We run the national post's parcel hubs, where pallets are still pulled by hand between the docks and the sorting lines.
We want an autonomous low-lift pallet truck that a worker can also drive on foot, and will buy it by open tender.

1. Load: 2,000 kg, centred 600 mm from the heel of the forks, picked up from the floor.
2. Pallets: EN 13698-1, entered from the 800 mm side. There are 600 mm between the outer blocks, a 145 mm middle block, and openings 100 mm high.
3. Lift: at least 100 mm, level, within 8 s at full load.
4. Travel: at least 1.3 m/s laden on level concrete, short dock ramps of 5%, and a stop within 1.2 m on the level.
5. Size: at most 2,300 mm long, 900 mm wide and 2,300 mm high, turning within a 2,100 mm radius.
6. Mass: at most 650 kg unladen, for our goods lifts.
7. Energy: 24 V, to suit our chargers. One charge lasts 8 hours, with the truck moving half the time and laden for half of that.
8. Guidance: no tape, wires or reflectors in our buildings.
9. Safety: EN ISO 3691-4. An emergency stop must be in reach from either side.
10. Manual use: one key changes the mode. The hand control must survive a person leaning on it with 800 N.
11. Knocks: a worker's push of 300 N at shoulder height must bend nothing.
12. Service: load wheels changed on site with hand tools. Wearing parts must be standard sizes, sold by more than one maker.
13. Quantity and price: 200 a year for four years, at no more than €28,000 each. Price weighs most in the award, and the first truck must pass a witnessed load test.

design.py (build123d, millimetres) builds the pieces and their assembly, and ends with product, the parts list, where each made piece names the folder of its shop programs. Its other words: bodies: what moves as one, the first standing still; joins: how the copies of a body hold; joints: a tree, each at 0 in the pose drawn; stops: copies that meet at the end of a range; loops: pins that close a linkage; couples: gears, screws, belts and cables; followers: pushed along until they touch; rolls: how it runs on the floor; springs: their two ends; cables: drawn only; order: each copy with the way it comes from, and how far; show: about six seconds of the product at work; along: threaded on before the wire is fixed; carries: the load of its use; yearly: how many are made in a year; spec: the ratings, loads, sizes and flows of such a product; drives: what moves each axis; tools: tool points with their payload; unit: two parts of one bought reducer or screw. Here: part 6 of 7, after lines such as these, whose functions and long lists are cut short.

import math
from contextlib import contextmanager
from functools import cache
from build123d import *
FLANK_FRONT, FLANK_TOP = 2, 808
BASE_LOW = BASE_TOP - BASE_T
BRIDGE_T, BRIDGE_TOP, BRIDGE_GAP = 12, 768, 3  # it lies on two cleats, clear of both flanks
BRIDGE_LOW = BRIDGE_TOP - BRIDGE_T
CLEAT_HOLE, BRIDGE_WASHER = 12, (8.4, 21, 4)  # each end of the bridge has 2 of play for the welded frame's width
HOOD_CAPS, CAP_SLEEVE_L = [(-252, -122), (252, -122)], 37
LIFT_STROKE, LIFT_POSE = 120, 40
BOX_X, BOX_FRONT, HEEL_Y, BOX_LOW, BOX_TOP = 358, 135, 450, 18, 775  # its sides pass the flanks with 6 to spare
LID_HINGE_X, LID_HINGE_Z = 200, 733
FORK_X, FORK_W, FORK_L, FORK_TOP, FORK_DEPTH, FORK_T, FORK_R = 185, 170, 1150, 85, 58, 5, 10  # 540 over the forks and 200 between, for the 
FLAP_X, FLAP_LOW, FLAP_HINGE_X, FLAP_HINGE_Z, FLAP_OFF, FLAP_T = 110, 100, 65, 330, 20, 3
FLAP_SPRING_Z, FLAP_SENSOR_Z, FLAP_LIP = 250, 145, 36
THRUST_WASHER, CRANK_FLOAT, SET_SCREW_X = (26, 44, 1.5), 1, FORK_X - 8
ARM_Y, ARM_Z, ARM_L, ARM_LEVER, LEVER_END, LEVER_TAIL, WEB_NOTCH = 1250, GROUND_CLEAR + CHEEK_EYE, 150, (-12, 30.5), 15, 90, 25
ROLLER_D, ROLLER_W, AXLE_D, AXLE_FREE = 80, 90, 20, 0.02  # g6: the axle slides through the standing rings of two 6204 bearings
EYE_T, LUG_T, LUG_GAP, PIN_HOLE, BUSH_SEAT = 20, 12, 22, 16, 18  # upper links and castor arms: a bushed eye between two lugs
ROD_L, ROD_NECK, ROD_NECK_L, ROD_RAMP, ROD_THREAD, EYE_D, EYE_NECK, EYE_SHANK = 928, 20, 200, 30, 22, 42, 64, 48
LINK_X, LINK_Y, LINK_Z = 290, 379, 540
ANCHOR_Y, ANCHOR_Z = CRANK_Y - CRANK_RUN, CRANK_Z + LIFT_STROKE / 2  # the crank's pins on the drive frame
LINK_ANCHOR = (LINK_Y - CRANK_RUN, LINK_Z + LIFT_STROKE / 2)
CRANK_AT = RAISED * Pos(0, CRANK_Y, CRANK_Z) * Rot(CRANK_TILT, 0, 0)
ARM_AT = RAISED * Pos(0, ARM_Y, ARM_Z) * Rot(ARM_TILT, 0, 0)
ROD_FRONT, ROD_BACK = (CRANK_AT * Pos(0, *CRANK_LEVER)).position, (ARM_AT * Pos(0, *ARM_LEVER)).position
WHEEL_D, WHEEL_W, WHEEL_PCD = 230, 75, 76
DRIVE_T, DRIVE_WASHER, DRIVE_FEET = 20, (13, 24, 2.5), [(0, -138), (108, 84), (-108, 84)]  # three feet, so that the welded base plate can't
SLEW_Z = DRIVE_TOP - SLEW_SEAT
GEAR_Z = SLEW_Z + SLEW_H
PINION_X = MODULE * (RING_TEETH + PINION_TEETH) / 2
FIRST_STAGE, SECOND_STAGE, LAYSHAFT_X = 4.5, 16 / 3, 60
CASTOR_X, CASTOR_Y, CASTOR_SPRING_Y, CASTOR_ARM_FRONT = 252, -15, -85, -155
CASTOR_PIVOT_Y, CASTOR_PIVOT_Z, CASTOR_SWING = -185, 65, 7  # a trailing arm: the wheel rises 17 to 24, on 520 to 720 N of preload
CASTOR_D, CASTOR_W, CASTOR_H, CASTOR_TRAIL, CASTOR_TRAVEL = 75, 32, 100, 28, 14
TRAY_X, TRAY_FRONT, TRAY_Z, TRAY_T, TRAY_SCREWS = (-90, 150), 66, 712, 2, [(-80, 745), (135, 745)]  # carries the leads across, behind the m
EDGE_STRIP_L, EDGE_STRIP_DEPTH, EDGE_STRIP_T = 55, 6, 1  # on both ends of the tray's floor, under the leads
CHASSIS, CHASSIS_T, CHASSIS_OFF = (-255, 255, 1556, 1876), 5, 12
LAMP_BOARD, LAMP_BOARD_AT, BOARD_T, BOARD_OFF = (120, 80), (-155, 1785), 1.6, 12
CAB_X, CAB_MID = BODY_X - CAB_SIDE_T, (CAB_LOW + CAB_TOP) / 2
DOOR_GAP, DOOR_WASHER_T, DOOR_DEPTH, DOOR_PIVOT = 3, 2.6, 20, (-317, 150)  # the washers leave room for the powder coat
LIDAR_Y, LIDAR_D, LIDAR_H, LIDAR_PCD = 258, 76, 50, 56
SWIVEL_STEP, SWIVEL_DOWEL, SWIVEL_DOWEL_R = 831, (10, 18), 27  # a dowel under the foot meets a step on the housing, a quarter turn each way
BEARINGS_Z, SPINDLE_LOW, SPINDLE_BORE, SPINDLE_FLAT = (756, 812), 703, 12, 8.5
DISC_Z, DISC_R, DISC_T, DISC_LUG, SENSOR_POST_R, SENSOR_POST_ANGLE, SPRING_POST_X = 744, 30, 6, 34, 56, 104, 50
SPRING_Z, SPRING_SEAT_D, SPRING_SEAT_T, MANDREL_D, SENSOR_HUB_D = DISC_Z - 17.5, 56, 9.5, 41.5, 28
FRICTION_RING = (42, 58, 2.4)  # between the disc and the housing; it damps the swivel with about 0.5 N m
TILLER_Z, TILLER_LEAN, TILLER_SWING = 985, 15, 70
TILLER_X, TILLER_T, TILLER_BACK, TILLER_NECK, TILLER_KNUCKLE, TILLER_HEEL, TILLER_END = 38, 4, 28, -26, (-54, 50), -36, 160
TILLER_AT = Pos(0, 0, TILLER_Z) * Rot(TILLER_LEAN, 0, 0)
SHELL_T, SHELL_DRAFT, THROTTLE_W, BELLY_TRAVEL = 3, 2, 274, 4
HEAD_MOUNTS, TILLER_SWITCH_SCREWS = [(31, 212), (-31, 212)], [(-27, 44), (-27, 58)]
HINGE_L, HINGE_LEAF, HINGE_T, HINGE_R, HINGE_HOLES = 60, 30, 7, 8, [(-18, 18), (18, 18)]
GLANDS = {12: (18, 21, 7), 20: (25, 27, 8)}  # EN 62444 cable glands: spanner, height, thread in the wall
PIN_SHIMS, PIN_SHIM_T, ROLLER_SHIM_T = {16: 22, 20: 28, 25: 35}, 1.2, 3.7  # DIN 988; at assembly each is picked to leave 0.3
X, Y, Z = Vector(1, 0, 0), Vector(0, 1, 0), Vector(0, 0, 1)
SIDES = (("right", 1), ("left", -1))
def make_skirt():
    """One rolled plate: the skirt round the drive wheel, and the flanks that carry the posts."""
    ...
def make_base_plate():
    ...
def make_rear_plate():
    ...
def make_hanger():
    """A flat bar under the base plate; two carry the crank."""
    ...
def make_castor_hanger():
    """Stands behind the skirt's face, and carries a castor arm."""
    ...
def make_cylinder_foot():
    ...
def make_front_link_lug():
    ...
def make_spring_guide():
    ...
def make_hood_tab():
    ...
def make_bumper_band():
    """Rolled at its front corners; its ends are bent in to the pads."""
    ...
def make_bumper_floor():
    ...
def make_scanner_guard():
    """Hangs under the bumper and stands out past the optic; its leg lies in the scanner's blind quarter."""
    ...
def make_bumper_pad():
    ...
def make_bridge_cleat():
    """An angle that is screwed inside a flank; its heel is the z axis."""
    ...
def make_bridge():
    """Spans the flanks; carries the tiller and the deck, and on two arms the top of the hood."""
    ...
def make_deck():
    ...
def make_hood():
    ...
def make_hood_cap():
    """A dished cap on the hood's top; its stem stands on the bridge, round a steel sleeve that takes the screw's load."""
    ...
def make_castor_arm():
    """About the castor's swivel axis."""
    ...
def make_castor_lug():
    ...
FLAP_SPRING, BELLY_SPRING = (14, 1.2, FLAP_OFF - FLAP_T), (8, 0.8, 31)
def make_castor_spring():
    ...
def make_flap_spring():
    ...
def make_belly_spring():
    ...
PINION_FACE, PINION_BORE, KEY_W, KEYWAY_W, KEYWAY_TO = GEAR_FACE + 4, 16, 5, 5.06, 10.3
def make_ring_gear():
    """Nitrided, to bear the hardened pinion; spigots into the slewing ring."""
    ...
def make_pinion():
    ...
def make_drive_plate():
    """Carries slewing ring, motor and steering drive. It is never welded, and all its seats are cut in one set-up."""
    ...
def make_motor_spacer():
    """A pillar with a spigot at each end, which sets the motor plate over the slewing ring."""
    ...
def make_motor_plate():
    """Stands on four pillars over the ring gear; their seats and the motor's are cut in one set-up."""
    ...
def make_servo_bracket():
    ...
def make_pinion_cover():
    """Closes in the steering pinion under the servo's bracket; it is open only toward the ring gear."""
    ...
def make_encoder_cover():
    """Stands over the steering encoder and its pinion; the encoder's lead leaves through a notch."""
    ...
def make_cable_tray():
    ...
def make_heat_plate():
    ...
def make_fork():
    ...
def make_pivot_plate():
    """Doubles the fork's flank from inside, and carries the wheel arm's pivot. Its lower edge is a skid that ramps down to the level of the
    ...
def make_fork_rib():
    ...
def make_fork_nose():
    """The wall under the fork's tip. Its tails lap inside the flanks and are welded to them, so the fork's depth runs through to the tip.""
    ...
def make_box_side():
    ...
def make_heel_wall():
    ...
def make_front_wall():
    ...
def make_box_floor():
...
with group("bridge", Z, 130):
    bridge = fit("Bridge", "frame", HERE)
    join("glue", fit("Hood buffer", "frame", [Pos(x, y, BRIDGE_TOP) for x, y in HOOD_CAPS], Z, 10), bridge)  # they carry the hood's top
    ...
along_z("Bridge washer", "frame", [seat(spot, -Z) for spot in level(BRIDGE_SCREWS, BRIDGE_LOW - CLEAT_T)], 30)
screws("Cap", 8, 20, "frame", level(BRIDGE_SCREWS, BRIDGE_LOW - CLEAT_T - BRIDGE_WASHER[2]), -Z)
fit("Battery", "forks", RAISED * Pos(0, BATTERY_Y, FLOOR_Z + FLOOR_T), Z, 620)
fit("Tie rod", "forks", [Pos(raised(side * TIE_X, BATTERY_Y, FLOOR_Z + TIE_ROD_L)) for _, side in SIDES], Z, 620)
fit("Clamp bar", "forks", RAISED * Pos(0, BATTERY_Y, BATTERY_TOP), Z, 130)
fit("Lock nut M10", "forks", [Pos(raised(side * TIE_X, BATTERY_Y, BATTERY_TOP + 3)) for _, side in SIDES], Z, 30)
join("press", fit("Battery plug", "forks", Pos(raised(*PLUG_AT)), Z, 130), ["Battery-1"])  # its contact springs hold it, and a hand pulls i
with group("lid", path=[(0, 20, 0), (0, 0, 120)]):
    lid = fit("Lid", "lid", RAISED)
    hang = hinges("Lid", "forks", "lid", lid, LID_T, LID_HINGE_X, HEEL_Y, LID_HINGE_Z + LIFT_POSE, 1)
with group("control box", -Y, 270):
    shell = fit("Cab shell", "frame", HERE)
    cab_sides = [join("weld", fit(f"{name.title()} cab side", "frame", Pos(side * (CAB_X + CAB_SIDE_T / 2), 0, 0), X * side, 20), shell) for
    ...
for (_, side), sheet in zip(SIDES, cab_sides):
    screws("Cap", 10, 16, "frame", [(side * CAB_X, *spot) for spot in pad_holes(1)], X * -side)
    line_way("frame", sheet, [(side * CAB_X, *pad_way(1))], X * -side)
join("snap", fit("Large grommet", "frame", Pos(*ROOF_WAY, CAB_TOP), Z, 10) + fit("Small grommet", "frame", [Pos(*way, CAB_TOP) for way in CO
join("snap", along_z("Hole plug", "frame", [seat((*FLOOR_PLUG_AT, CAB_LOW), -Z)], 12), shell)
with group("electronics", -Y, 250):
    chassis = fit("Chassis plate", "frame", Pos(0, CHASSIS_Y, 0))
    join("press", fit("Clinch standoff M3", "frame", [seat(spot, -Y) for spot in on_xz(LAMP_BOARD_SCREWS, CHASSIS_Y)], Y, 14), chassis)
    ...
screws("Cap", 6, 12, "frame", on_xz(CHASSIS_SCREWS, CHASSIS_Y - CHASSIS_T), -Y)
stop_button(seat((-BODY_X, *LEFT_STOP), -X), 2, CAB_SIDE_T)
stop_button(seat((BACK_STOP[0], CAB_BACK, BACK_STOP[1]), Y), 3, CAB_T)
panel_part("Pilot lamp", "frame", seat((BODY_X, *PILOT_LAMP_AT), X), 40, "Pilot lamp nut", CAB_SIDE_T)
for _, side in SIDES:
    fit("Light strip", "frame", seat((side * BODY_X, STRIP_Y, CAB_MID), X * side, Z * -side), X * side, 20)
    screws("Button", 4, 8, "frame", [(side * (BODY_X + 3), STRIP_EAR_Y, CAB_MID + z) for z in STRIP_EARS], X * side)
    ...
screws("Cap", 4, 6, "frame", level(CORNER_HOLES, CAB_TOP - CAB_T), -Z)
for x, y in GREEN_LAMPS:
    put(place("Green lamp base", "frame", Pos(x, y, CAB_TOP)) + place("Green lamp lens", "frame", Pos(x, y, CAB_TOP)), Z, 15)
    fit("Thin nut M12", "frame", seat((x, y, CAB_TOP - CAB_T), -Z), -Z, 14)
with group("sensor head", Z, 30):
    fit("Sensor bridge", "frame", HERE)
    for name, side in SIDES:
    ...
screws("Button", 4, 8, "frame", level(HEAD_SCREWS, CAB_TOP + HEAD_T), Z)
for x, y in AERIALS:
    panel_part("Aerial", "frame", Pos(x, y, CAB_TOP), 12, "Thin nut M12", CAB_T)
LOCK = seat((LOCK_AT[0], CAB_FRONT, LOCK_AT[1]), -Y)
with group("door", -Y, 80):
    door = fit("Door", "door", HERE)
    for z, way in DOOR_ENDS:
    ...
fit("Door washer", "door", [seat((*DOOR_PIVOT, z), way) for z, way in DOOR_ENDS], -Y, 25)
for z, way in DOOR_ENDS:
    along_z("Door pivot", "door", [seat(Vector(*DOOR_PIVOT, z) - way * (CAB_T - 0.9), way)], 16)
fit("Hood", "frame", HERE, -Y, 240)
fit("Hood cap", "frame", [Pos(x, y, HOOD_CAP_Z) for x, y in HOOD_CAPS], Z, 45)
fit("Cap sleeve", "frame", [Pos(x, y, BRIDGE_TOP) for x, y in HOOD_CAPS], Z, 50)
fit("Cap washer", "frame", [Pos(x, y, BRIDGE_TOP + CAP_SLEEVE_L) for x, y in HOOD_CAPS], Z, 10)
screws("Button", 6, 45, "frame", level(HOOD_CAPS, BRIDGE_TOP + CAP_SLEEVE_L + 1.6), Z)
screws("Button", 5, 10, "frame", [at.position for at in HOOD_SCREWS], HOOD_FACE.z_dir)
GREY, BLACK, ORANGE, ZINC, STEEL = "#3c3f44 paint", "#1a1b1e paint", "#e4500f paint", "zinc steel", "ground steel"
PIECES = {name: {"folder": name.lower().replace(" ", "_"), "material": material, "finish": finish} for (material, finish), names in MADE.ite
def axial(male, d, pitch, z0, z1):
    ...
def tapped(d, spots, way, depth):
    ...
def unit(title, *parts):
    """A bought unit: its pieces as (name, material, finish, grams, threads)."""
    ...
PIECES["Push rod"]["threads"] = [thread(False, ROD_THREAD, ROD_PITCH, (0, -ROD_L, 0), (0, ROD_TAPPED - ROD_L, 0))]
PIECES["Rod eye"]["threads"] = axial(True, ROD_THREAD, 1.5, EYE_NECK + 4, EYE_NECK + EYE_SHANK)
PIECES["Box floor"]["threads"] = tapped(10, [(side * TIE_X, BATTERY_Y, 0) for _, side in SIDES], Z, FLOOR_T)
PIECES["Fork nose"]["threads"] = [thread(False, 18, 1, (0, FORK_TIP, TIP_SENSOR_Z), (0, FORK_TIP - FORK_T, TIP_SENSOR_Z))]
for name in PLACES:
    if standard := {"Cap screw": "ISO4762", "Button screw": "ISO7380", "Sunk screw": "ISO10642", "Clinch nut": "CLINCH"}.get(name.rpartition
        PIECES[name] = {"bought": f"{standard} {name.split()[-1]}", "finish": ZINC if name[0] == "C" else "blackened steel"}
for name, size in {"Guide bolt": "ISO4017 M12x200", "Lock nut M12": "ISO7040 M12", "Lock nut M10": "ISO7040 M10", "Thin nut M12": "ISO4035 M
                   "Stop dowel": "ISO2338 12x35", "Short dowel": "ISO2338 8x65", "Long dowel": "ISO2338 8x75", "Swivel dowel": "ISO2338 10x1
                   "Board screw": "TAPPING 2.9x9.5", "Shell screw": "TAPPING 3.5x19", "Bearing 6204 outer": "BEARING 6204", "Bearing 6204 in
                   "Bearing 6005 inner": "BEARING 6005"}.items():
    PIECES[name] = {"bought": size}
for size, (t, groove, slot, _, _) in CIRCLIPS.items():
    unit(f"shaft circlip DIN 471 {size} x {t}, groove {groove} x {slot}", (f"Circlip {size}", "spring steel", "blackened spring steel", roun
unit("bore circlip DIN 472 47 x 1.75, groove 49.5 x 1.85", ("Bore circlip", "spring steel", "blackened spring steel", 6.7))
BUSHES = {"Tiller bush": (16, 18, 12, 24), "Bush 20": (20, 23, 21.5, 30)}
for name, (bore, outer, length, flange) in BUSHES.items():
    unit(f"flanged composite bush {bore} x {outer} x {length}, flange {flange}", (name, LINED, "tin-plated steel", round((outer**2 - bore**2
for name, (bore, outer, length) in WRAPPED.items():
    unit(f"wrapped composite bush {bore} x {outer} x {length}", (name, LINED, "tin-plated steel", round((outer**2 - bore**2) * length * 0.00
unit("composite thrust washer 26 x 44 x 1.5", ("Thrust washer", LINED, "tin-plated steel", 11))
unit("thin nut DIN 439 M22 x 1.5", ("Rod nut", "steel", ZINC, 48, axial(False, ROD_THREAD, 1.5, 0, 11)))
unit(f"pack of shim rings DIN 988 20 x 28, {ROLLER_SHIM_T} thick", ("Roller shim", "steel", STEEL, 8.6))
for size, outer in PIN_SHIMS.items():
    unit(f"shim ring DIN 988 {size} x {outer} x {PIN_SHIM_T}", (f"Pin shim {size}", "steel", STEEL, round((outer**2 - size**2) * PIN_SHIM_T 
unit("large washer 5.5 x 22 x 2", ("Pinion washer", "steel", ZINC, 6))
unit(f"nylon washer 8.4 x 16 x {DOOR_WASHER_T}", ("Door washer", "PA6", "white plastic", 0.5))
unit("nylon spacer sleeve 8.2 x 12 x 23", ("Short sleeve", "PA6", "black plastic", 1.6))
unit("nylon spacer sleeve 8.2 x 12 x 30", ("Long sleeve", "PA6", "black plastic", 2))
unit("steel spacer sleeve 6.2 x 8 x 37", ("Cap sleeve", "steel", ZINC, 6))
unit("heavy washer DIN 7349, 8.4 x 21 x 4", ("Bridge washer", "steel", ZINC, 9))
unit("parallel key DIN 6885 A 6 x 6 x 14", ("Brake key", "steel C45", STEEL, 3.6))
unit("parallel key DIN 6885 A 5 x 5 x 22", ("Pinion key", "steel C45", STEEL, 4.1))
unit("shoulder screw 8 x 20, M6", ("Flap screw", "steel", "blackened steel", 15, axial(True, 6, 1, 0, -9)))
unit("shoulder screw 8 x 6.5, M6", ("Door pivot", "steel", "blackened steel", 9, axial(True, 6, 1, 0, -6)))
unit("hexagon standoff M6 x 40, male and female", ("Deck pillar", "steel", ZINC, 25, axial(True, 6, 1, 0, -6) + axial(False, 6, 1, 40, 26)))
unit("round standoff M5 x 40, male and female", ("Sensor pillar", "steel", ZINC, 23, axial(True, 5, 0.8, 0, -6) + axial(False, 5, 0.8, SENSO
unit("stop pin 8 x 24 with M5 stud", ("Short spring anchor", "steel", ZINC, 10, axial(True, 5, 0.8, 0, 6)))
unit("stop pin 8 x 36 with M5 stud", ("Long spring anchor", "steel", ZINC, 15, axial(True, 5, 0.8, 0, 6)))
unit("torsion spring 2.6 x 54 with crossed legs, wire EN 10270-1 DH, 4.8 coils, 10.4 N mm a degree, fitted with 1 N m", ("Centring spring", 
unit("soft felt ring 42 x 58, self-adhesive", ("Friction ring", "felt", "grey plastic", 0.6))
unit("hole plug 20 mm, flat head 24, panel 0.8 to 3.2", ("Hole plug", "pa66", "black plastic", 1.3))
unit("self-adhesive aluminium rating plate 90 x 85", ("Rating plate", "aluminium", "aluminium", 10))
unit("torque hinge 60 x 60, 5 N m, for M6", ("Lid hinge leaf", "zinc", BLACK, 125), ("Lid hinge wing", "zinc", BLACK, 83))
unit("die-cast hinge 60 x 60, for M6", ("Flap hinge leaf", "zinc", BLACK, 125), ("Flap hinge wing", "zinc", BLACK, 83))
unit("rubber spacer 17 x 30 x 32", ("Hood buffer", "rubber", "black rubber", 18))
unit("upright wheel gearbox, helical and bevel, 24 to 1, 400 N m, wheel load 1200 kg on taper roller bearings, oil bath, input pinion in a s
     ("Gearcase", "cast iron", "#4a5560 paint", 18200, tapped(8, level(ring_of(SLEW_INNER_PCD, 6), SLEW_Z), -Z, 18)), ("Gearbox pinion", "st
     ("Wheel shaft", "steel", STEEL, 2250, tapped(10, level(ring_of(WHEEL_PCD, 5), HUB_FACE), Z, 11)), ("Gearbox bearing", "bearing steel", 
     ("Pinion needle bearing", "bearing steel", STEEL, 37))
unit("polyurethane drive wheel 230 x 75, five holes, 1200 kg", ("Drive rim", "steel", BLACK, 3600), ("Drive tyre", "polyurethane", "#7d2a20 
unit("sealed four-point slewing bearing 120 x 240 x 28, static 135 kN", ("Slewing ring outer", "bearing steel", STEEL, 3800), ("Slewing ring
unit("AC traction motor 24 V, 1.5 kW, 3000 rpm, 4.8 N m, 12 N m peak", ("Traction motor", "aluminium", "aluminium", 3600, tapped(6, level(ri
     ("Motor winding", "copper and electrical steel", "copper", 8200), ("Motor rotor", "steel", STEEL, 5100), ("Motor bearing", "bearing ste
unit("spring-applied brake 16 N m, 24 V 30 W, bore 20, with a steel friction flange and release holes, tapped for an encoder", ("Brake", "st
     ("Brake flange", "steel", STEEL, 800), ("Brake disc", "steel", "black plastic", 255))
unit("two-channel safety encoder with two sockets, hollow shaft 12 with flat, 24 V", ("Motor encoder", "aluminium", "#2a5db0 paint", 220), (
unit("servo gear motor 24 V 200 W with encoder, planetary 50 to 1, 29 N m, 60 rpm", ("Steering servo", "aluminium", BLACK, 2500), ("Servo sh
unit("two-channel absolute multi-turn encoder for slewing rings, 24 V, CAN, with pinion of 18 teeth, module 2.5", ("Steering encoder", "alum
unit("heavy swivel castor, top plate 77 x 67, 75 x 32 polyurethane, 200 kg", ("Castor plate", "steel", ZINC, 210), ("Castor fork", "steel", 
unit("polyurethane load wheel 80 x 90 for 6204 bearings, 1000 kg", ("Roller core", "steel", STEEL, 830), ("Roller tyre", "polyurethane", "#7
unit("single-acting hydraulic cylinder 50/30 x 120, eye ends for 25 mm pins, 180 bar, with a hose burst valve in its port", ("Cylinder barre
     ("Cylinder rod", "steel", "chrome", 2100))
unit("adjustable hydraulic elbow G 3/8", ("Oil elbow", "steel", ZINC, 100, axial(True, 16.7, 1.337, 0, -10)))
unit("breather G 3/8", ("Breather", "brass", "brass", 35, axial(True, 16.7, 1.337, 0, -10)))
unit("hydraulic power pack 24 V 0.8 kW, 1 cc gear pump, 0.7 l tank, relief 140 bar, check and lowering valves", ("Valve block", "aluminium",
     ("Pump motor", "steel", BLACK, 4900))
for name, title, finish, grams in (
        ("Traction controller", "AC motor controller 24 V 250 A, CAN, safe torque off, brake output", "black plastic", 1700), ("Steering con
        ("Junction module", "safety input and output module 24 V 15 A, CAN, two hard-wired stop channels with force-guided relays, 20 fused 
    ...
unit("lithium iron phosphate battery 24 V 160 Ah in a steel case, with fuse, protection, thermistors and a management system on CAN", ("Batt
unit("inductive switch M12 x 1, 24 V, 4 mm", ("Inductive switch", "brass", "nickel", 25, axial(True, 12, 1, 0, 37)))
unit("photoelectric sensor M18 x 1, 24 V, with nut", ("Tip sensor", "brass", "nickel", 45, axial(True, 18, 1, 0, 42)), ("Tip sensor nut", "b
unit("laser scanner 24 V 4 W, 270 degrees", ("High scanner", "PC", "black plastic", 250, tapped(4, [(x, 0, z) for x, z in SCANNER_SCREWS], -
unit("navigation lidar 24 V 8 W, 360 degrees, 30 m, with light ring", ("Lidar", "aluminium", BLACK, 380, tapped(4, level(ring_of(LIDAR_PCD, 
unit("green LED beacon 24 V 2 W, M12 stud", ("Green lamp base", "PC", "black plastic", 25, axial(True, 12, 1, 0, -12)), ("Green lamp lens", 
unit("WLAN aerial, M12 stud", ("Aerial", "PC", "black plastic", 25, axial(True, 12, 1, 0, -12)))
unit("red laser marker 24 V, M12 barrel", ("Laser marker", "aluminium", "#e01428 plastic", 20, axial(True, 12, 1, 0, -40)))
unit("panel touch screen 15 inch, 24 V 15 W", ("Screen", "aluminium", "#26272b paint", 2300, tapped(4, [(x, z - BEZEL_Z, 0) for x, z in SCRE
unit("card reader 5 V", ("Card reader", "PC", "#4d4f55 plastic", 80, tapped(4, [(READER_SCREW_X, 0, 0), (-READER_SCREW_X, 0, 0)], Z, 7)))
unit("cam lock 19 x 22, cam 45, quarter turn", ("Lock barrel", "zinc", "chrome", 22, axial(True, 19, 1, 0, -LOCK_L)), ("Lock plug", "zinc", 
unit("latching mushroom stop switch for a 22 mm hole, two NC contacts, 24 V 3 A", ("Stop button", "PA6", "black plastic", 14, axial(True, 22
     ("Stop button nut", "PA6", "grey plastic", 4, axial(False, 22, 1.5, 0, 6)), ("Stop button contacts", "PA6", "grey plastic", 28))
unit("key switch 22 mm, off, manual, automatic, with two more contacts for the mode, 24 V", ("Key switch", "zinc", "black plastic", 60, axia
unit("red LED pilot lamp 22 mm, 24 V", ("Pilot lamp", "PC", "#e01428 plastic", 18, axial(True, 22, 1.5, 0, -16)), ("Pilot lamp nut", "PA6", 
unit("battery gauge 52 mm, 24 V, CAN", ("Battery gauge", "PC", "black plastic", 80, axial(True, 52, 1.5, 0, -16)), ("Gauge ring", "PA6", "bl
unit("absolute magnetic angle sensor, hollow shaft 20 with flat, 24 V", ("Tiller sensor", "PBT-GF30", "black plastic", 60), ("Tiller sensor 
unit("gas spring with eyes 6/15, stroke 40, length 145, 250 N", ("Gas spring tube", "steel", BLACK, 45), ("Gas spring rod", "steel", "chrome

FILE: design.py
unit("inductive block switch 24 V, 2 mm, with NO and NC outputs", ("Tiller switch", "PBT-GF30", "#e2c21c plastic", 15, tapped(3, [(x, TILLER_BACK - TILLER_T, w) for x, w in TILLER_SWITCH_SCREWS], -Y, 8)))
for name, hole, bore, grams in (("Large grommet", 30, 24, 3.5), ("Small grommet", 12, 6, 0.9)):
    unit(f"cable grommet, bore {bore}, for a {hole} mm hole in 2 mm sheet", (name, "rubber", "black rubber", grams))
    PIECES[name]["flexible"] = True
for d, lead, grams in ((12, 5, 5), (20, 10, 13)):
    unit(f"nylon cable gland M{d} x 1.5 for a tapped hole, closed on a {lead} mm cable", (f"Gland M{d}", "PA6", "black plastic", grams, axial(True, d, 1.5, 0, -GLANDS[d][2])))
unit("rubber cable sleeve, bore 18, 23 long, for a 24 mm hole", ("Cable sleeve", "rubber", "black rubber", 6))
unit(f"clip-on rubber edge strip for {TRAY_T} mm sheet, {EDGE_STRIP_L} long", ("Edge strip", "rubber", "black rubber", 1))
unit("Hall accelerator 5 V with two crossed tracks, spring-centred, with end stops and a changeover belly switch", ("Accelerator", "PA6", "black plastic", 45), ("Accelerator shaft", "steel", STEEL, 66),
     ("Accelerator plunger", "acetal (POM)", "white plastic", 0.2))


def hinge(name, on, moves, at, axis=X, **more):
    return {"name": name, "type": "hinge", "on": on, "moves": moves, "at": list(Vector(at)), "axis": list(axis), **more}


def slide(name, on, moves, at, axis, travel, **more):
    return hinge(name, on, moves, at, axis, range=travel, **more) | {"type": "slide"}


def loop(first, second, at):
    return {"between": [first, second], "at": list(Vector(at)), "axis": [1, 0, 0]}


FLAP_SWING, LID_SWING, DOOR_SWING = 4.33, 183.8, 138
JOINTS = [
    hinge("steering", "frame", "steer", (0, 0, SLEW_Z), Z, range=[-90, 90]),
    hinge("traction", "steer", "wheel", AXLE.position),
    hinge("layshaft", "steer", "layshaft", (LAYSHAFT_X, 0, STAGE_Z), Z),
    hinge("traction rotor", "steer", "rotor", MOTOR_AT.position, Z),
    hinge("steering pinion", "frame", "pinion", PINION_AT.position, Z),
    hinge("steering encoder", "frame", "encoder pinion", (-PINION_X, 0, GEAR_Z), Z),
    hinge("cylinder swing", "frame", "barrel", CYLINDER_AT.position),
    slide("lift", "barrel", "ram", RAM_TOP, Z, [-LIFT_POSE, LIFT_STROKE - LIFT_POSE]),
    hinge("crank", "frame", "crank", (0, ANCHOR_Y, ANCHOR_Z)),
    hinge("fork frame", "crank", "forks", CRANK_AT.position),
    hinge("pallet flap", "forks", "flap", raised(0, HEEL_Y + FLAP_OFF + HINGE_R, FLAP_HINGE_Z), -X, range=[0, FLAP_SWING]),
    hinge("battery lid", "forks", "lid", raised(0, HEEL_Y + HINGE_R, LID_HINGE_Z), -X, range=[0, LID_SWING], holds_by=["Lid hinge leaf-1", "Lid hinge wing-1"]),
    hinge("tiller swivel", "frame", "swivel", (0, 0, BRIDGE_TOP), Z, range=[-90, 90]),
    hinge("tiller pitch", "swivel", "tiller", TILLER_AT.position, range=[0, TILLER_SWING], holds_by="hand"),  # let go, the gas spring stands it up against its stop
    hinge("gas spring swing", "swivel", "gas rod", GAS_AT.position),
    slide("gas spring", "gas rod", "gas tube", GAS_TOP, axis_of(GAS_AT), [-37, 3]),
    hinge("throttle", "tiller", "throttle", THROTTLE_AT.position, range=[-30, 30], holds_by=["Accelerator-1", "Accelerator shaft-1"]),  # it keeps no setting: the unit's spring centres it
    slide("belly button", "tiller", "belly", in_arm(0, 0, SHELL_TOP), -UP, [0, BELLY_TRAVEL]),
    slide("belly switch", "tiller", "plunger", (THROTTLE_AT * Pos(*PLUNGER_AT, ACCELERATOR[2] / 2)).position, -UP, [0, PLUNGER_TRAVEL]),
    hinge("lock", "door", "lock", LOCK.position, -Y, range=[0, 90], holds_by=["Lock barrel-1", "Lock plug-1"]),
    hinge("door", "frame", "door", (*DOOR_PIVOT, CAB_MID), -Z, range=[0, DOOR_SWING]),
    *[slide(f"stop {k}", "frame", f"stop {k}", at.position, -axis_of(at), [0, 5], holds_by=[f"Stop button-{k}", f"Stop button head-{k}"]) for k, at in enumerate(PLACES["Stop button"], 1)],
]
LOOPS = [loop("ram", "forks", RAM_TOP), loop("gas tube", "tiller", GAS_TOP)]
SPRINGS = [
    {"copy": "Centring spring-1", "window": True, **{end: [body, [x, y, SPRING_Z + z]] for end, body, (x, y, z) in zip(("from", "to"), ("frame", "swivel"), LEG_TIPS)}},
    {"copy": "Flap spring-1", "from": ["forks", list(raised(0, HEEL_Y, FLAP_SPRING_Z))], "to": ["flap", list(raised(0, HEEL_Y + FLAP_SPRING[2], FLAP_SPRING_Z))]},
    {"copy": "Belly spring-1", "from": ["tiller", list(in_arm(0, 0, THROTTLE_W + ACCELERATOR[2] / 2))], "to": ["belly", list(in_arm(0, 0, THROTTLE_W + ACCELERATOR[2] / 2 + BELLY_SPRING[2]))]},
]
STOPS = [
    {"joint": "tiller pitch", "at": 0, "between": ["Tiller arm-1", "Foot back-1"]},
    {"joint": "tiller pitch", "at": TILLER_SWING, "between": ["Arm front-1", "Foot lip-1"]},
    *[{"joint": "tiller swivel", "at": end, "between": ["Swivel dowel-1", "Tiller housing-1"]} for end in (90, -90)],
]
for k, (name, side) in enumerate(SIDES, 1):
    x, castor = side * FORK_X, side * CASTOR_X
    JOINTS += [
        hinge(f"{name} link", "frame", f"{name} link", (side * LINK_X, *LINK_ANCHOR)),
        hinge(f"{name} rod", "crank", f"{name} rod", ROD_FRONT + X * x),
        hinge(f"{name} wheel arm", "forks", f"{name} wheel arm", ARM_AT.position + X * x),
        hinge(f"{name} load wheel", f"{name} wheel arm", f"{name} load wheel", (ARM_AT * Pos(x, ARM_L, 0)).position),
        hinge(f"{name} castor arm", "frame", f"{name} castor arm", (castor, CASTOR_PIVOT_Y, CASTOR_PIVOT_Z), range=[0, CASTOR_SWING]),
        hinge(f"{name} castor", f"{name} castor arm", f"{name} castor", (castor, CASTOR_Y, CASTOR_H), Z),
        hinge(f"{name} castor wheel", f"{name} castor", f"{name} castor wheel", (castor, CASTOR_Y + CASTOR_TRAIL, CASTOR_D / 2)),
    ]
    LOOPS += [loop(f"{name} link", "forks", raised(side * LINK_X, LINK_Y, LINK_Z)), loop(f"{name} rod", f"{name} wheel arm", ROD_BACK + X * x)]
    SPRINGS.append({"copy": f"Castor spring-{k}", "from": ["frame", [castor, CASTOR_SPRING_Y, BASE_LOW]], "to": [f"{name} castor arm", [castor, CASTOR_SPRING_Y, CASTOR_H + LUG_T]]})

if __name__ == "__main__":
    assembly = Compound(children=[
        *[at * make_skirt() for at in PLACES["Skirt"]],  # Skirt
        *[at * make_base_plate() for at in PLACES["Base plate"]],  # Base plate
        *[at * make_rear_plate() for at in PLACES["Rear plate"]],  # Rear plate

        *[at * make_hanger() for at in PLACES["Hanger"]],  # Hanger
        *[at * make_castor_hanger() for at in PLACES["Castor hanger"]],  # Castor hanger
        *[at * make_spring_guide() for at in PLACES["Spring guide"]],  # Spring guide
        *[at * make_cylinder_foot() for at in PLACES["Cylinder foot"]],  # Cylinder foot
        *[at * make_pin_stop() for at in PLACES["Pin stop"]],  # Pin stop
        *[at * make_front_link_lug() for at in PLACES["Front link lug"]],  # Front link lug
        *[at * make_hood_tab() for at in PLACES["Hood tab"]],  # Hood tab
        *[at * make_plain_bush(*WRAPPED["Rod bush"]) for at in PLACES["Rod bush"]],  # Rod bush
        *[at * make_plain_bush(*WRAPPED["Bush 16"]) for at in PLACES["Bush 16"]],  # Bush 16
        *[at * make_dowel(12, 35) for at in PLACES["Stop dowel"]],  # Stop dowel
        *[at * make_cable_sleeve() for at in PLACES["Cable sleeve"]],  # Cable sleeve
        *[at * make_gland(20, 10) for at in PLACES["Gland M20"]],  # Gland M20
        *[at * make_gland(12, 5) for at in PLACES["Gland M12"]],  # Gland M12
        *[at * make_bumper_band() for at in PLACES["Bumper band"]],  # Bumper band
        *[at * make_bumper_floor() for at in PLACES["Bumper floor"]],  # Bumper floor
        *[at * make_scanner_guard() for at in PLACES["Scanner guard"]],  # Scanner guard
        *[at * make_bumper_pad() for at in PLACES["Bumper pad"]],  # Bumper pad
        *[at * make_low_scanner() for at in PLACES["Low scanner"]],  # Low scanner
        *[at * make_cap_screw(5, 10) for at in PLACES["Cap screw M5x10"]],  # Cap screw M5x10
        *[at * make_cap_screw(10, 18) for at in PLACES["Cap screw M10x18"]],  # Cap screw M10x18
        *[at * make_right_post() for at in PLACES["Right post"]],  # Right post
        *[at * make_post_pad() for at in PLACES["Post pad"]],  # Post pad
        *[at * make_post_cap() for at in PLACES["Post cap"]],  # Post cap
        *[at * make_cap_screw(10, 20) for at in PLACES["Cap screw M10x20"]],  # Cap screw M10x20
        *[at * make_left_post() for at in PLACES["Left post"]],  # Left post
        *[at * make_ring(*DRIVE_WASHER) for at in PLACES["Drive washer"]],  # Drive washer
        *[at * make_drive_plate() for at in PLACES["Drive plate"]],  # Drive plate
        *[at * make_cap_screw(12, 35) for at in PLACES["Cap screw M12x35"]],  # Cap screw M12x35
        *[at * make_slew_outer() for at in PLACES["Slewing ring outer"]],  # Slewing ring outer
        *[at * make_slew_inner() for at in PLACES["Slewing ring inner"]],  # Slewing ring inner
        *[at * make_cap_screw(8, 30) for at in PLACES["Cap screw M8x30"]],  # Cap screw M8x30
        *[at * make_gearcase() for at in PLACES["Gearcase"]],  # Gearcase
        *[at * make_gearbox_pinion() for at in PLACES["Gearbox pinion"]],  # Gearbox pinion
        *[at * make_layshaft() for at in PLACES["Layshaft"]],  # Layshaft
        *[at * make_wheel_shaft() for at in PLACES["Wheel shaft"]],  # Wheel shaft
        *[at * make_ring(*GEARBOX_BEARING) for at in PLACES["Gearbox bearing"]],  # Gearbox bearing
        *[at * make_gearbox_seal() for at in PLACES["Wheel shaft lip seal"]],  # Wheel shaft lip seal
        *[at * make_ring(*PINION_BEARING) for at in PLACES["Pinion needle bearing"]],  # Pinion needle bearing
        *[at * make_wheel_rim() for at in PLACES["Drive rim"]],  # Drive rim
        *[at * make_tyre(WHEEL_D, WHEEL_W, 180) for at in PLACES["Drive tyre"]],  # Drive tyre
        *[at * make_ring_gear() for at in PLACES["Ring gear"]],  # Ring gear
        *[at * make_cap_screw(8, 60) for at in PLACES["Cap screw M8x60"]],  # Cap screw M8x60
        *[at * make_motor_spacer() for at in PLACES["Motor spacer"]],  # Motor spacer
        *[at * make_motor_plate() for at in PLACES["Motor plate"]],  # Motor plate
        *[at * make_cap_screw(10, 75) for at in PLACES["Cap screw M10x75"]],  # Cap screw M10x75
        *[at * make_motor_housing() for at in PLACES["Traction motor"]],  # Traction motor
        *[at * make_motor_winding() for at in PLACES["Motor winding"]],  # Motor winding
        *[at * make_motor_rotor() for at in PLACES["Motor rotor"]],  # Motor rotor
        *[at * make_ring(20, 47, 14) for at in PLACES["Motor bearing"]],  # Motor bearing
        *[at * make_key(6, 14) for at in PLACES["Brake key"]],  # Brake key
        *[at * make_brake_body() for at in PLACES["Brake"]],  # Brake
        *[at * make_brake_flange() for at in PLACES["Brake flange"]],  # Brake flange
        *[at * make_brake_plate() for at in PLACES["Brake plate"]],  # Brake plate
        *[at * make_brake_disc() for at in PLACES["Brake disc"]],  # Brake disc
        *[at * make_cap_screw(6, 70) for at in PLACES["Cap screw M6x70"]],  # Cap screw M6x70
        *[at * make_motor_encoder() for at in PLACES["Motor encoder"]],  # Motor encoder
        *[at * make_sensor_hub(12, 5, 20, 25) for at in PLACES["Motor encoder hub"]],  # Motor encoder hub
        *[at * make_servo_bracket() for at in PLACES["Servo bracket"]],  # Servo bracket
        *[at * make_pinion_cover() for at in PLACES["Pinion cover"]],  # Pinion cover
        *[at * make_servo() for at in PLACES["Steering servo"]],  # Steering servo
        *[at * make_servo_shaft() for at in PLACES["Servo shaft"]],  # Servo shaft
        *[at * make_cap_screw(5, 16) for at in PLACES["Cap screw M5x16"]],  # Cap screw M5x16
        *[at * make_key(KEY_W, SERVO_KEY_L) for at in PLACES["Pinion key"]],  # Pinion key
        *[at * make_pinion() for at in PLACES["Pinion"]],  # Pinion
        *[at * make_ring(5.5, 22, 2) for at in PLACES["Pinion washer"]],  # Pinion washer
        *[at * make_cap_screw(8, 20) for at in PLACES["Cap screw M8x20"]],  # Cap screw M8x20
        *[at * make_steering_encoder() for at in PLACES["Steering encoder"]],  # Steering encoder
        *[at * make_encoder_pinion() for at in PLACES["Steering encoder pinion"]],  # Steering encoder pinion
        *[at * make_barrel_sensor(12, 45) for at in PLACES["Inductive switch"]],  # Inductive switch
        *[at * make_nut(12, 18, 6) for at in PLACES["Thin nut M12"]],  # Thin nut M12
        *[at * make_castor_spring() for at in PLACES["Castor spring"]],  # Castor spring
        *[at * make_castor_arm() for at in PLACES["Castor arm"]],  # Castor arm
        *[at * make_castor_lug() for at in PLACES["Castor lug"]],  # Castor lug
        *[at * make_castor_plate() for at in PLACES["Castor plate"]],  # Castor plate
        *[at * make_castor_fork() for at in PLACES["Castor fork"]],  # Castor fork
        *[at * make_castor_wheel() for at in PLACES["Castor wheel"]],  # Castor wheel
        *[at * make_button_screw(8, 14) for at in PLACES["Button screw M8x14"]],  # Button screw M8x14
        *[at * make_link_pin() for at in PLACES["Link pin"]],  # Link pin
        *[at * make_ring(16.2, PIN_SHIMS[16], PIN_SHIM_T) for at in PLACES["Pin shim 16"]],  # Pin shim 16
        *[at * make_circlip(16) for at in PLACES["Circlip 16"]],  # Circlip 16
        *[at * make_guide_bolt() for at in PLACES["Guide bolt"]],  # Guide bolt
        *[at * make_nut(12, 18, 10.8, 3.6) for at in PLACES["Lock nut M12"]],  # Lock nut M12
        *[at * make_cylinder_barrel() for at in PLACES["Cylinder barrel"]],  # Cylinder barrel
        *[at * make_cylinder_rod() for at in PLACES["Cylinder rod"]],  # Cylinder rod
        *[at * make_oil_elbow() for at in PLACES["Oil elbow"]],  # Oil elbow
        *[at * make_breather() for at in PLACES["Breather"]],  # Breather
        *[at * make_cylinder_pin() for at in PLACES["Cylinder pin"]],  # Cylinder pin
        *[at * make_ring(25.2, PIN_SHIMS[25], PIN_SHIM_T) for at in PLACES["Pin shim 25"]],  # Pin shim 25
        *[at * make_circlip(25) for at in PLACES["Circlip 25"]],  # Circlip 25
        *[at * make_upper_link() for at in PLACES["Upper link"]],  # Upper link
        *[at * make_heel_wall() for at in PLACES["Heel wall"]],  # Heel wall
        *[at * make_fork() for at in PLACES["Fork"]],  # Fork
        *[at * make_fork_nose() for at in PLACES["Fork nose"]],  # Fork nose
        *[at * make_fork_rib() for at in PLACES["Fork rib"]],  # Fork rib
        *[at * make_pivot_plate() for at in PLACES["Pivot plate"]],  # Pivot plate
        *[at * make_heel_plate() for at in PLACES["Heel plate"]],  # Heel plate
        *[at * make_heel_gusset() for at in PLACES["Heel gusset"]],  # Heel gusset
        *[at * make_rear_link_lug() for at in PLACES["Rear link lug"]],  # Rear link lug
        *[at * make_box_floor() for at in PLACES["Box floor"]],  # Box floor
        *[at * make_front_wall() for at in PLACES["Front wall"]],  # Front wall
        *[at * make_cylinder_head_lug() for at in PLACES["Cylinder head lug"]],  # Cylinder head lug
        *[at * make_switch_vane() for at in PLACES["Switch vane"]],  # Switch vane
        *[at * make_cable_tab() for at in PLACES["Cable tab"]],  # Cable tab
        *[at * make_box_side() for at in PLACES["Box side"]],  # Box side
        *[at * make_box_top() for at in PLACES["Box top"]],  # Box top
        *[at * make_flap_rail() for at in PLACES["Flap rail"]],  # Flap rail
        *[at * make_rating_plate() for at in PLACES["Rating plate"]],  # Rating plate
        *[at * make_plain_bush(*WRAPPED["Bush 25"]) for at in PLACES["Bush 25"]],  # Bush 25
        *[at * make_crank_tube() for at in PLACES["Crank tube"]],  # Crank tube
        *[at * make_crank_plate() for at in PLACES["Crank plate"]],  # Crank plate
        *[at * make_ring(*THRUST_WASHER) for at in PLACES["Thrust washer"]],  # Thrust washer
        *[at * make_crank_pin() for at in PLACES["Crank pin"]],  # Crank pin
        *[at * make_set_screw(8, 16) for at in PLACES["Stop screw"]],  # Stop screw
        *[at * make_arm_hub() for at in PLACES["Arm hub"]],  # Arm hub
        *[at * make_arm_lever() for at in PLACES["Arm lever"]],  # Arm lever
        *[at * make_arm_cheek() for at in PLACES["Arm cheek"]],  # Arm cheek
        *[at * make_arm_web() for at in PLACES["Arm web"]],  # Arm web
        *[at * make_bush(*BUSHES["Bush 20"]) for at in PLACES["Bush 20"]],  # Bush 20
        *[at * make_roller_core() for at in PLACES["Roller core"]],  # Roller core
        *[at * make_tyre(ROLLER_D, ROLLER_W, ROLLER_CORE) for at in PLACES["Roller tyre"]],  # Roller tyre
        *[at * make_roller_spacer() for at in PLACES["Roller spacer"]],  # Roller spacer
        *[at * make_ring(28.7, 47, 14) for at in PLACES["Bearing 6204 outer"]],  # Bearing 6204 outer
        *[at * make_ring(20, 28.6, 14) for at in PLACES["Bearing 6204 inner"]],  # Bearing 6204 inner
        *[at * make_ring(20.2, 28, ROLLER_SHIM_T) for at in PLACES["Roller shim"]],  # Roller shim
        *[at * make_roller_axle() for at in PLACES["Roller axle"]],  # Roller axle
        *[at * make_circlip(20) for at in PLACES["Circlip 20"]],  # Circlip 20
        *[at * make_push_rod() for at in PLACES["Push rod"]],  # Push rod
        *[at * make_rod_eye() for at in PLACES["Rod eye"]],  # Rod eye
        *[at * make_nut(ROD_THREAD, 32, 11) for at in PLACES["Rod nut"]],  # Rod nut
        *[at * make_rod_pin() for at in PLACES["Rod pin"]],  # Rod pin
        *[at * make_ring(20.2, PIN_SHIMS[20], PIN_SHIM_T) for at in PLACES["Pin shim 20"]],  # Pin shim 20
        *[at * make_arm_pivot() for at in PLACES["Arm pivot"]],  # Arm pivot
        *[at * make_barrel_sensor(18, 50) for at in PLACES["Tip sensor"]],  # Tip sensor
        *[at * make_nut(18, 24, 4) for at in PLACES["Tip sensor nut"]],  # Tip sensor nut
        *[at * make_fork_junction() for at in PLACES["Fork junction"]],  # Fork junction
        *[at * make_flap_spring() for at in PLACES["Flap spring"]],  # Flap spring
        *[at * make_flap() for at in PLACES["Flap"]],  # Flap
        *[at * make_clinch_nut(6) for at in PLACES["Clinch nut M6"]],  # Clinch nut M6
        *[at * make_hinge_leaf() for at in PLACES["Flap hinge leaf"]],  # Flap hinge leaf
        *[at * make_hinge_wing() for at in PLACES["Flap hinge wing"]],  # Flap hinge wing
        *[at * make_sunk_screw(6, 14) for at in PLACES["Sunk screw M6x14"]],  # Sunk screw M6x14
        *[at * make_shoulder_screw(FLAP_OFF, 9) for at in PLACES["Flap screw"]],  # Flap screw
        *[at * make_valve_block() for at in PLACES["Valve block"]],  # Valve block
        *[at * make_pump_motor() for at in PLACES["Pump motor"]],  # Pump motor
        *[at * make_oil_tank() for at in PLACES["Oil tank"]],  # Oil tank
        *[at * make_heat_plate() for at in PLACES["Heat plate"]],  # Heat plate
        *[at * make_unit("Traction controller") for at in PLACES["Traction controller"]],  # Traction controller
        *[at * make_unit("Steering controller") for at in PLACES["Steering controller"]],  # Steering controller
        *[at * make_unit("Junction module") for at in PLACES["Junction module"]],  # Junction module
        *[at * make_unit("Fuse holder") for at in PLACES["Fuse holder"]],  # Fuse holder
        *[at * make_unit("Main contactor") for at in PLACES["Main contactor"]],  # Main contactor
        *[at * make_unit("Branch fuses") for at in PLACES["Branch fuses"]],  # Branch fuses
        *[at * make_unit("Pump contactor") for at in PLACES["Pump contactor"]],  # Pump contactor
        *[at * make_cap_screw(6, 16) for at in PLACES["Cap screw M6x16"]],  # Cap screw M6x16
        *[at * make_encoder_cover() for at in PLACES["Encoder cover"]],  # Encoder cover
        *[at * make_cable_tray() for at in PLACES["Cable tray"]],  # Cable tray
        *[at * make_edge_strip() for at in PLACES["Edge strip"]],  # Edge strip
        *[at * make_horn() for at in PLACES["Horn"]],  # Horn
        *[at * make_bridge_cleat() for at in PLACES["Bridge cleat"]],  # Bridge cleat
        *[at * make_bridge() for at in PLACES["Bridge"]],  # Bridge
        *[at * make_ring(17, 30, 32) for at in PLACES["Hood buffer"]],  # Hood buffer
        *[at * make_standoff(6, FLANK_TOP - BRIDGE_TOP) for at in PLACES["Deck pillar"]],  # Deck pillar
        *[at * make_standoff(5, SENSOR_POST_L) for at in PLACES["Sensor pillar"]],  # Sensor pillar
        *[at * make_spring_anchor(BRIDGE_LOW - ANCHOR_LOW) for at in PLACES["Long spring anchor"]],  # Long spring anchor
        *[at * make_tiller_housing() for at in PLACES["Tiller housing"]],  # Tiller housing
        *[at * make_ring(32.1, 47, 12) for at in PLACES["Bearing 6005 outer"]],  # Bearing 6005 outer
        *[at * make_ring(25, 32, 12) for at in PLACES["Bearing 6005 inner"]],  # Bearing 6005 inner
        *[at * make_bearing_spacer() for at in PLACES["Bearing spacer"]],  # Bearing spacer
        *[at * make_bore_circlip() for at in PLACES["Bore circlip"]],  # Bore circlip
        *[at * make_cap_screw(6, 20) for at in PLACES["Cap screw M6x20"]],  # Cap screw M6x20
        *[at * make_deck() for at in PLACES["Deck"]],  # Deck
        *[at * make_stop_body() for at in PLACES["Stop button"]],  # Stop button
        *[at * make_stop_head() for at in PLACES["Stop button head"]],  # Stop button head
        *[at * make_ring(22, 29, 6) for at in PLACES["Stop button nut"]],  # Stop button nut
        *[at * make_stop_contacts() for at in PLACES["Stop button contacts"]],  # Stop button contacts
        *[at * make_panel_part(22, 29, 9, 40) for at in PLACES["Key switch"]],  # Key switch
        *[at * make_ring(22, 29, 6) for at in PLACES["Key switch nut"]],  # Key switch nut
        *[at * make_panel_part(52, 58, 4, 36) for at in PLACES["Battery gauge"]],  # Battery gauge
        *[at * make_ring(52, 62, 8) for at in PLACES["Gauge ring"]],  # Gauge ring
        *[at * make_button_screw(6, 12) for at in PLACES["Button screw M6x12"]],  # Button screw M6x12
        *[at * make_collar() for at in PLACES["Collar"]],  # Collar
        *[at * make_tiller_spindle() for at in PLACES["Tiller spindle"]],  # Tiller spindle
        *[at * make_foot_base() for at in PLACES["Foot base"]],  # Foot base
        *[at * make_tiller_foot() for at in PLACES["Tiller foot"]],  # Tiller foot
        *[at * make_foot_back() for at in PLACES["Foot back"]],  # Foot back
        *[at * make_foot_lip() for at in PLACES["Foot lip"]],  # Foot lip
        *[at * make_lip_brace() for at in PLACES["Lip brace"]],  # Lip brace
        *[at * make_dowel(*SWIVEL_DOWEL) for at in PLACES["Swivel dowel"]],  # Swivel dowel
        *[at * make_bush(*BUSHES["Tiller bush"]) for at in PLACES["Tiller bush"]],  # Tiller bush
        *[at * make_gas_rod() for at in PLACES["Gas spring rod"]],  # Gas spring rod
        *[at * make_gas_tube() for at in PLACES["Gas spring tube"]],  # Gas spring tube
        *[at * make_ring(8.2, 12, 23) for at in PLACES["Short sleeve"]],  # Short sleeve
        *[at * make_dowel(8, 65) for at in PLACES["Short dowel"]],  # Short dowel
        *[at * make_tiller_arm() for at in PLACES["Tiller arm"]],  # Tiller arm
        *[at * make_handle_core() for at in PLACES["Handle core"]],  # Handle core
        *[at * make_arm_front() for at in PLACES["Arm front"]],  # Arm front
        *[at * make_tiller_switch() for at in PLACES["Tiller switch"]],  # Tiller switch
        *[at * make_cap_screw(3, 10) for at in PLACES["Cap screw M3x10"]],  # Cap screw M3x10
        *[at * make_tiller_pin() for at in PLACES["Tiller pin"]],  # Tiller pin
        *[at * make_ring(8.2, 12, 30) for at in PLACES["Long sleeve"]],  # Long sleeve
        *[at * make_dowel(8, 75) for at in PLACES["Long dowel"]],  # Long dowel
        *[at * make_rear_shell() for at in PLACES["Rear shell"]],  # Rear shell
        *[at * make_tiller_board() for at in PLACES["Tiller board"]],  # Tiller board
        *[at * make_tapping_screw(2.9, 9.5) for at in PLACES["Board screw"]],  # Board screw
        *[at * make_accelerator() for at in PLACES["Accelerator"]],  # Accelerator
        *[at * make_accelerator_shaft() for at in PLACES["Accelerator shaft"]],  # Accelerator shaft
        *[at * make_accelerator_plunger() for at in PLACES["Accelerator plunger"]],  # Accelerator plunger
        *[at * make_right_throttle() for at in PLACES["Right throttle"]],  # Right throttle
        *[at * make_insert() for at in PLACES["Throttle insert"]],  # Throttle insert
        *[at * make_set_screw(4, 6) for at in PLACES["Hub screw"]],  # Hub screw
        *[at * make_left_throttle() for at in PLACES["Left throttle"]],  # Left throttle
        *[at * make_rocker() for at in PLACES["Rocker"]],  # Rocker
        *[at * make_belly_button() for at in PLACES["Belly button"]],  # Belly button
        *[at * make_belly_spring() for at in PLACES["Belly spring"]],  # Belly spring
        *[at * make_front_shell() for at in PLACES["Front shell"]],  # Front shell
        *[at * make_horn_button() for at in PLACES["Horn button"]],  # Horn button
        *[at * make_tapping_screw(3.5, 19) for at in PLACES["Shell screw"]],  # Shell screw
        *[at * make_button_screw(5, 10) for at in PLACES["Button screw M5x10"]],  # Button screw M5x10
        *[at * make_centring_disc() for at in PLACES["Centring disc"]],  # Centring disc
        *[at * make_ring(*FRICTION_RING) for at in PLACES["Friction ring"]],  # Friction ring

        *[at * make_spring_anchor(DISC_Z - ANCHOR_LOW) for at in PLACES["Short spring anchor"]],  # Short spring anchor
        *[at * make_sensor_hub(20, SPINDLE_FLAT, SENSOR_HUB_D, DISC_Z - TILLER_SENSOR_Z, HUB_SCREW_Z) for at in PLACES["Tiller sensor hub"]],  # Tiller sensor hub
        *[at * make_tiller_sensor() for at in PLACES["Tiller sensor"]],  # Tiller sensor
        *[at * make_centring_spring() for at in PLACES["Centring spring"]],  # Centring spring
        *[at * make_spring_seat() for at in PLACES["Spring seat"]],  # Spring seat
        *[at * make_set_screw(4, 12) for at in PLACES["Seat screw"]],  # Seat screw
        *[at * make_cap_screw(8, 14) for at in PLACES["Cap screw M8x14"]],  # Cap screw M8x14
        *[at * make_ring(*BRIDGE_WASHER) for at in PLACES["Bridge washer"]],  # Bridge washer
        *[at * make_battery() for at in PLACES["Battery"]],  # Battery
        *[at * make_tie_rod() for at in PLACES["Tie rod"]],  # Tie rod
        *[at * make_clamp_bar() for at in PLACES["Clamp bar"]],  # Clamp bar
        *[at * make_nut(10, 16, 8.4, 3) for at in PLACES["Lock nut M10"]],  # Lock nut M10
        *[at * make_battery_plug() for at in PLACES["Battery plug"]],  # Battery plug
        *[at * make_lid() for at in PLACES["Lid"]],  # Lid
        *[at * make_hinge_leaf() for at in PLACES["Lid hinge leaf"]],  # Lid hinge leaf
        *[at * make_hinge_wing() for at in PLACES["Lid hinge wing"]],  # Lid hinge wing
        *[at * make_cab_shell() for at in PLACES["Cab shell"]],  # Cab shell
        *[at * make_right_cab_side() for at in PLACES["Right cab side"]],  # Right cab side
        *[at * make_left_cab_side() for at in PLACES["Left cab side"]],  # Left cab side
        *[at * make_lock_keeper() for at in PLACES["Lock keeper"]],  # Lock keeper
        *[at * make_ring(6, 8.7, CHASSIS_OFF) for at in PLACES["Clinch standoff M6"]],  # Clinch standoff M6
        *[at * make_clinch_nut(4) for at in PLACES["Clinch nut M4"]],  # Clinch nut M4
        *[at * make_cap_screw(10, 16) for at in PLACES["Cap screw M10x16"]],  # Cap screw M10x16
        *[at * make_grommet(30, 24) for at in PLACES["Large grommet"]],  # Large grommet
        *[at * make_grommet(12, 6) for at in PLACES["Small grommet"]],  # Small grommet
        *[at * make_hole_plug() for at in PLACES["Hole plug"]],  # Hole plug
        *[at * make_chassis_plate() for at in PLACES["Chassis plate"]],  # Chassis plate
        *[at * make_ring(3, 4.2, BOARD_OFF) for at in PLACES["Clinch standoff M3"]],  # Clinch standoff M3
        *[at * make_unit("Computer") for at in PLACES["Computer"]],  # Computer
        *[at * make_unit("Network switch") for at in PLACES["Network switch"]],  # Network switch
        *[at * make_unit("Safety controller") for at in PLACES["Safety controller"]],  # Safety controller
        *[at * make_unit("Converter") for at in PLACES["Converter"]],  # Converter
        *[at * make_unit("Inertial sensor") for at in PLACES["Inertial sensor"]],  # Inertial sensor
        *[at * make_cap_screw(4, 10) for at in PLACES["Cap screw M4x10"]],  # Cap screw M4x10
        *[at * make_lamp_board() for at in PLACES["Lamp board"]],  # Lamp board
        *[at * make_cap_screw(6, 12) for at in PLACES["Cap screw M6x12"]],  # Cap screw M6x12
        *[at * make_panel_part(22, 29, 12, 40) for at in PLACES["Pilot lamp"]],  # Pilot lamp
        *[at * make_ring(22, 29, 6) for at in PLACES["Pilot lamp nut"]],  # Pilot lamp nut
        *[at * make_light_strip() for at in PLACES["Light strip"]],  # Light strip
        *[at * make_button_screw(4, 8) for at in PLACES["Button screw M4x8"]],  # Button screw M4x8
        *[at * make_corner_housing() for at in PLACES["Corner housing"]],  # Corner housing
        *[at * make_corner_cheek() for at in PLACES["Corner cheek"]],  # Corner cheek
        *[at * make_laser() for at in PLACES["Laser marker"]],  # Laser marker
        *[at * make_cap_screw(4, 6) for at in PLACES["Cap screw M4x6"]],  # Cap screw M4x6
        *[at * make_lamp_base() for at in PLACES["Green lamp base"]],  # Green lamp base
        *[at * make_lamp_lens() for at in PLACES["Green lamp lens"]],  # Green lamp lens
        *[at * make_sensor_bridge() for at in PLACES["Sensor bridge"]],  # Sensor bridge
        *[at * make_right_fascia_angle() for at in PLACES["Right fascia angle"]],  # Right fascia angle
        *[at * make_left_fascia_angle() for at in PLACES["Left fascia angle"]],  # Left fascia angle
        *[at * make_lidar() for at in PLACES["Lidar"]],  # Lidar
        *[at * make_ring(LIDAR_D - 16, LIDAR_D - 2, LIDAR_H - 14) for at in PLACES["Lidar light ring"]],  # Lidar light ring
        *[at * make_scanner_bracket() for at in PLACES["Scanner bracket"]],  # Scanner bracket
        *[at * make_high_scanner() for at in PLACES["High scanner"]],  # High scanner
        *[at * make_aerial() for at in PLACES["Aerial"]],  # Aerial
        *[at * make_door() for at in PLACES["Door"]],  # Door
        *[at * make_screen() for at in PLACES["Screen"]],  # Screen
        *[at * make_screen_glass() for at in PLACES["Screen glass"]],  # Screen glass
        *[at * make_card_reader() for at in PLACES["Card reader"]],  # Card reader
        *[at * make_cap_screw(4, 8) for at in PLACES["Cap screw M4x8"]],  # Cap screw M4x8
        *[at * make_lock_barrel() for at in PLACES["Lock barrel"]],  # Lock barrel
        *[at * make_lock_plug() for at in PLACES["Lock plug"]],  # Lock plug
        *[at * make_nut(19, 22, 3) for at in PLACES["Lock nut"]],  # Lock nut
        *[at * make_lock_cam() for at in PLACES["Lock cam"]],  # Lock cam
        *[at * make_ring(8.4, 16, DOOR_WASHER_T) for at in PLACES["Door washer"]],  # Door washer
        *[at * make_shoulder_screw(6.5, 6) for at in PLACES["Door pivot"]],  # Door pivot
        *[at * make_hood() for at in PLACES["Hood"]],  # Hood
        *[at * make_hood_cap() for at in PLACES["Hood cap"]],  # Hood cap
        *[at * make_ring(6.2, 8, CAP_SLEEVE_L) for at in PLACES["Cap sleeve"]],  # Cap sleeve
        *[at * make_ring(6.4, 12, 1.6) for at in PLACES["Cap washer"]],  # Cap washer
        *[at * make_button_screw(6, 45) for at in PLACES["Button screw M6x45"]],  # Button screw M6x45
    ])

product = {
    "name": "Autonomous low-lift pallet truck, 2000 kg",
    "yearly": 200,
    "pieces": PIECES,
    "bodies": BODIES,
    "joins": JOINS,
    "joints": JOINTS,
    "loops": LOOPS,
    "stops": STOPS,
    "springs": SPRINGS,
    "followers": [{"joint": "belly switch", "between": ["Accelerator plunger-1", "Belly button-1"], "toward": -1}],
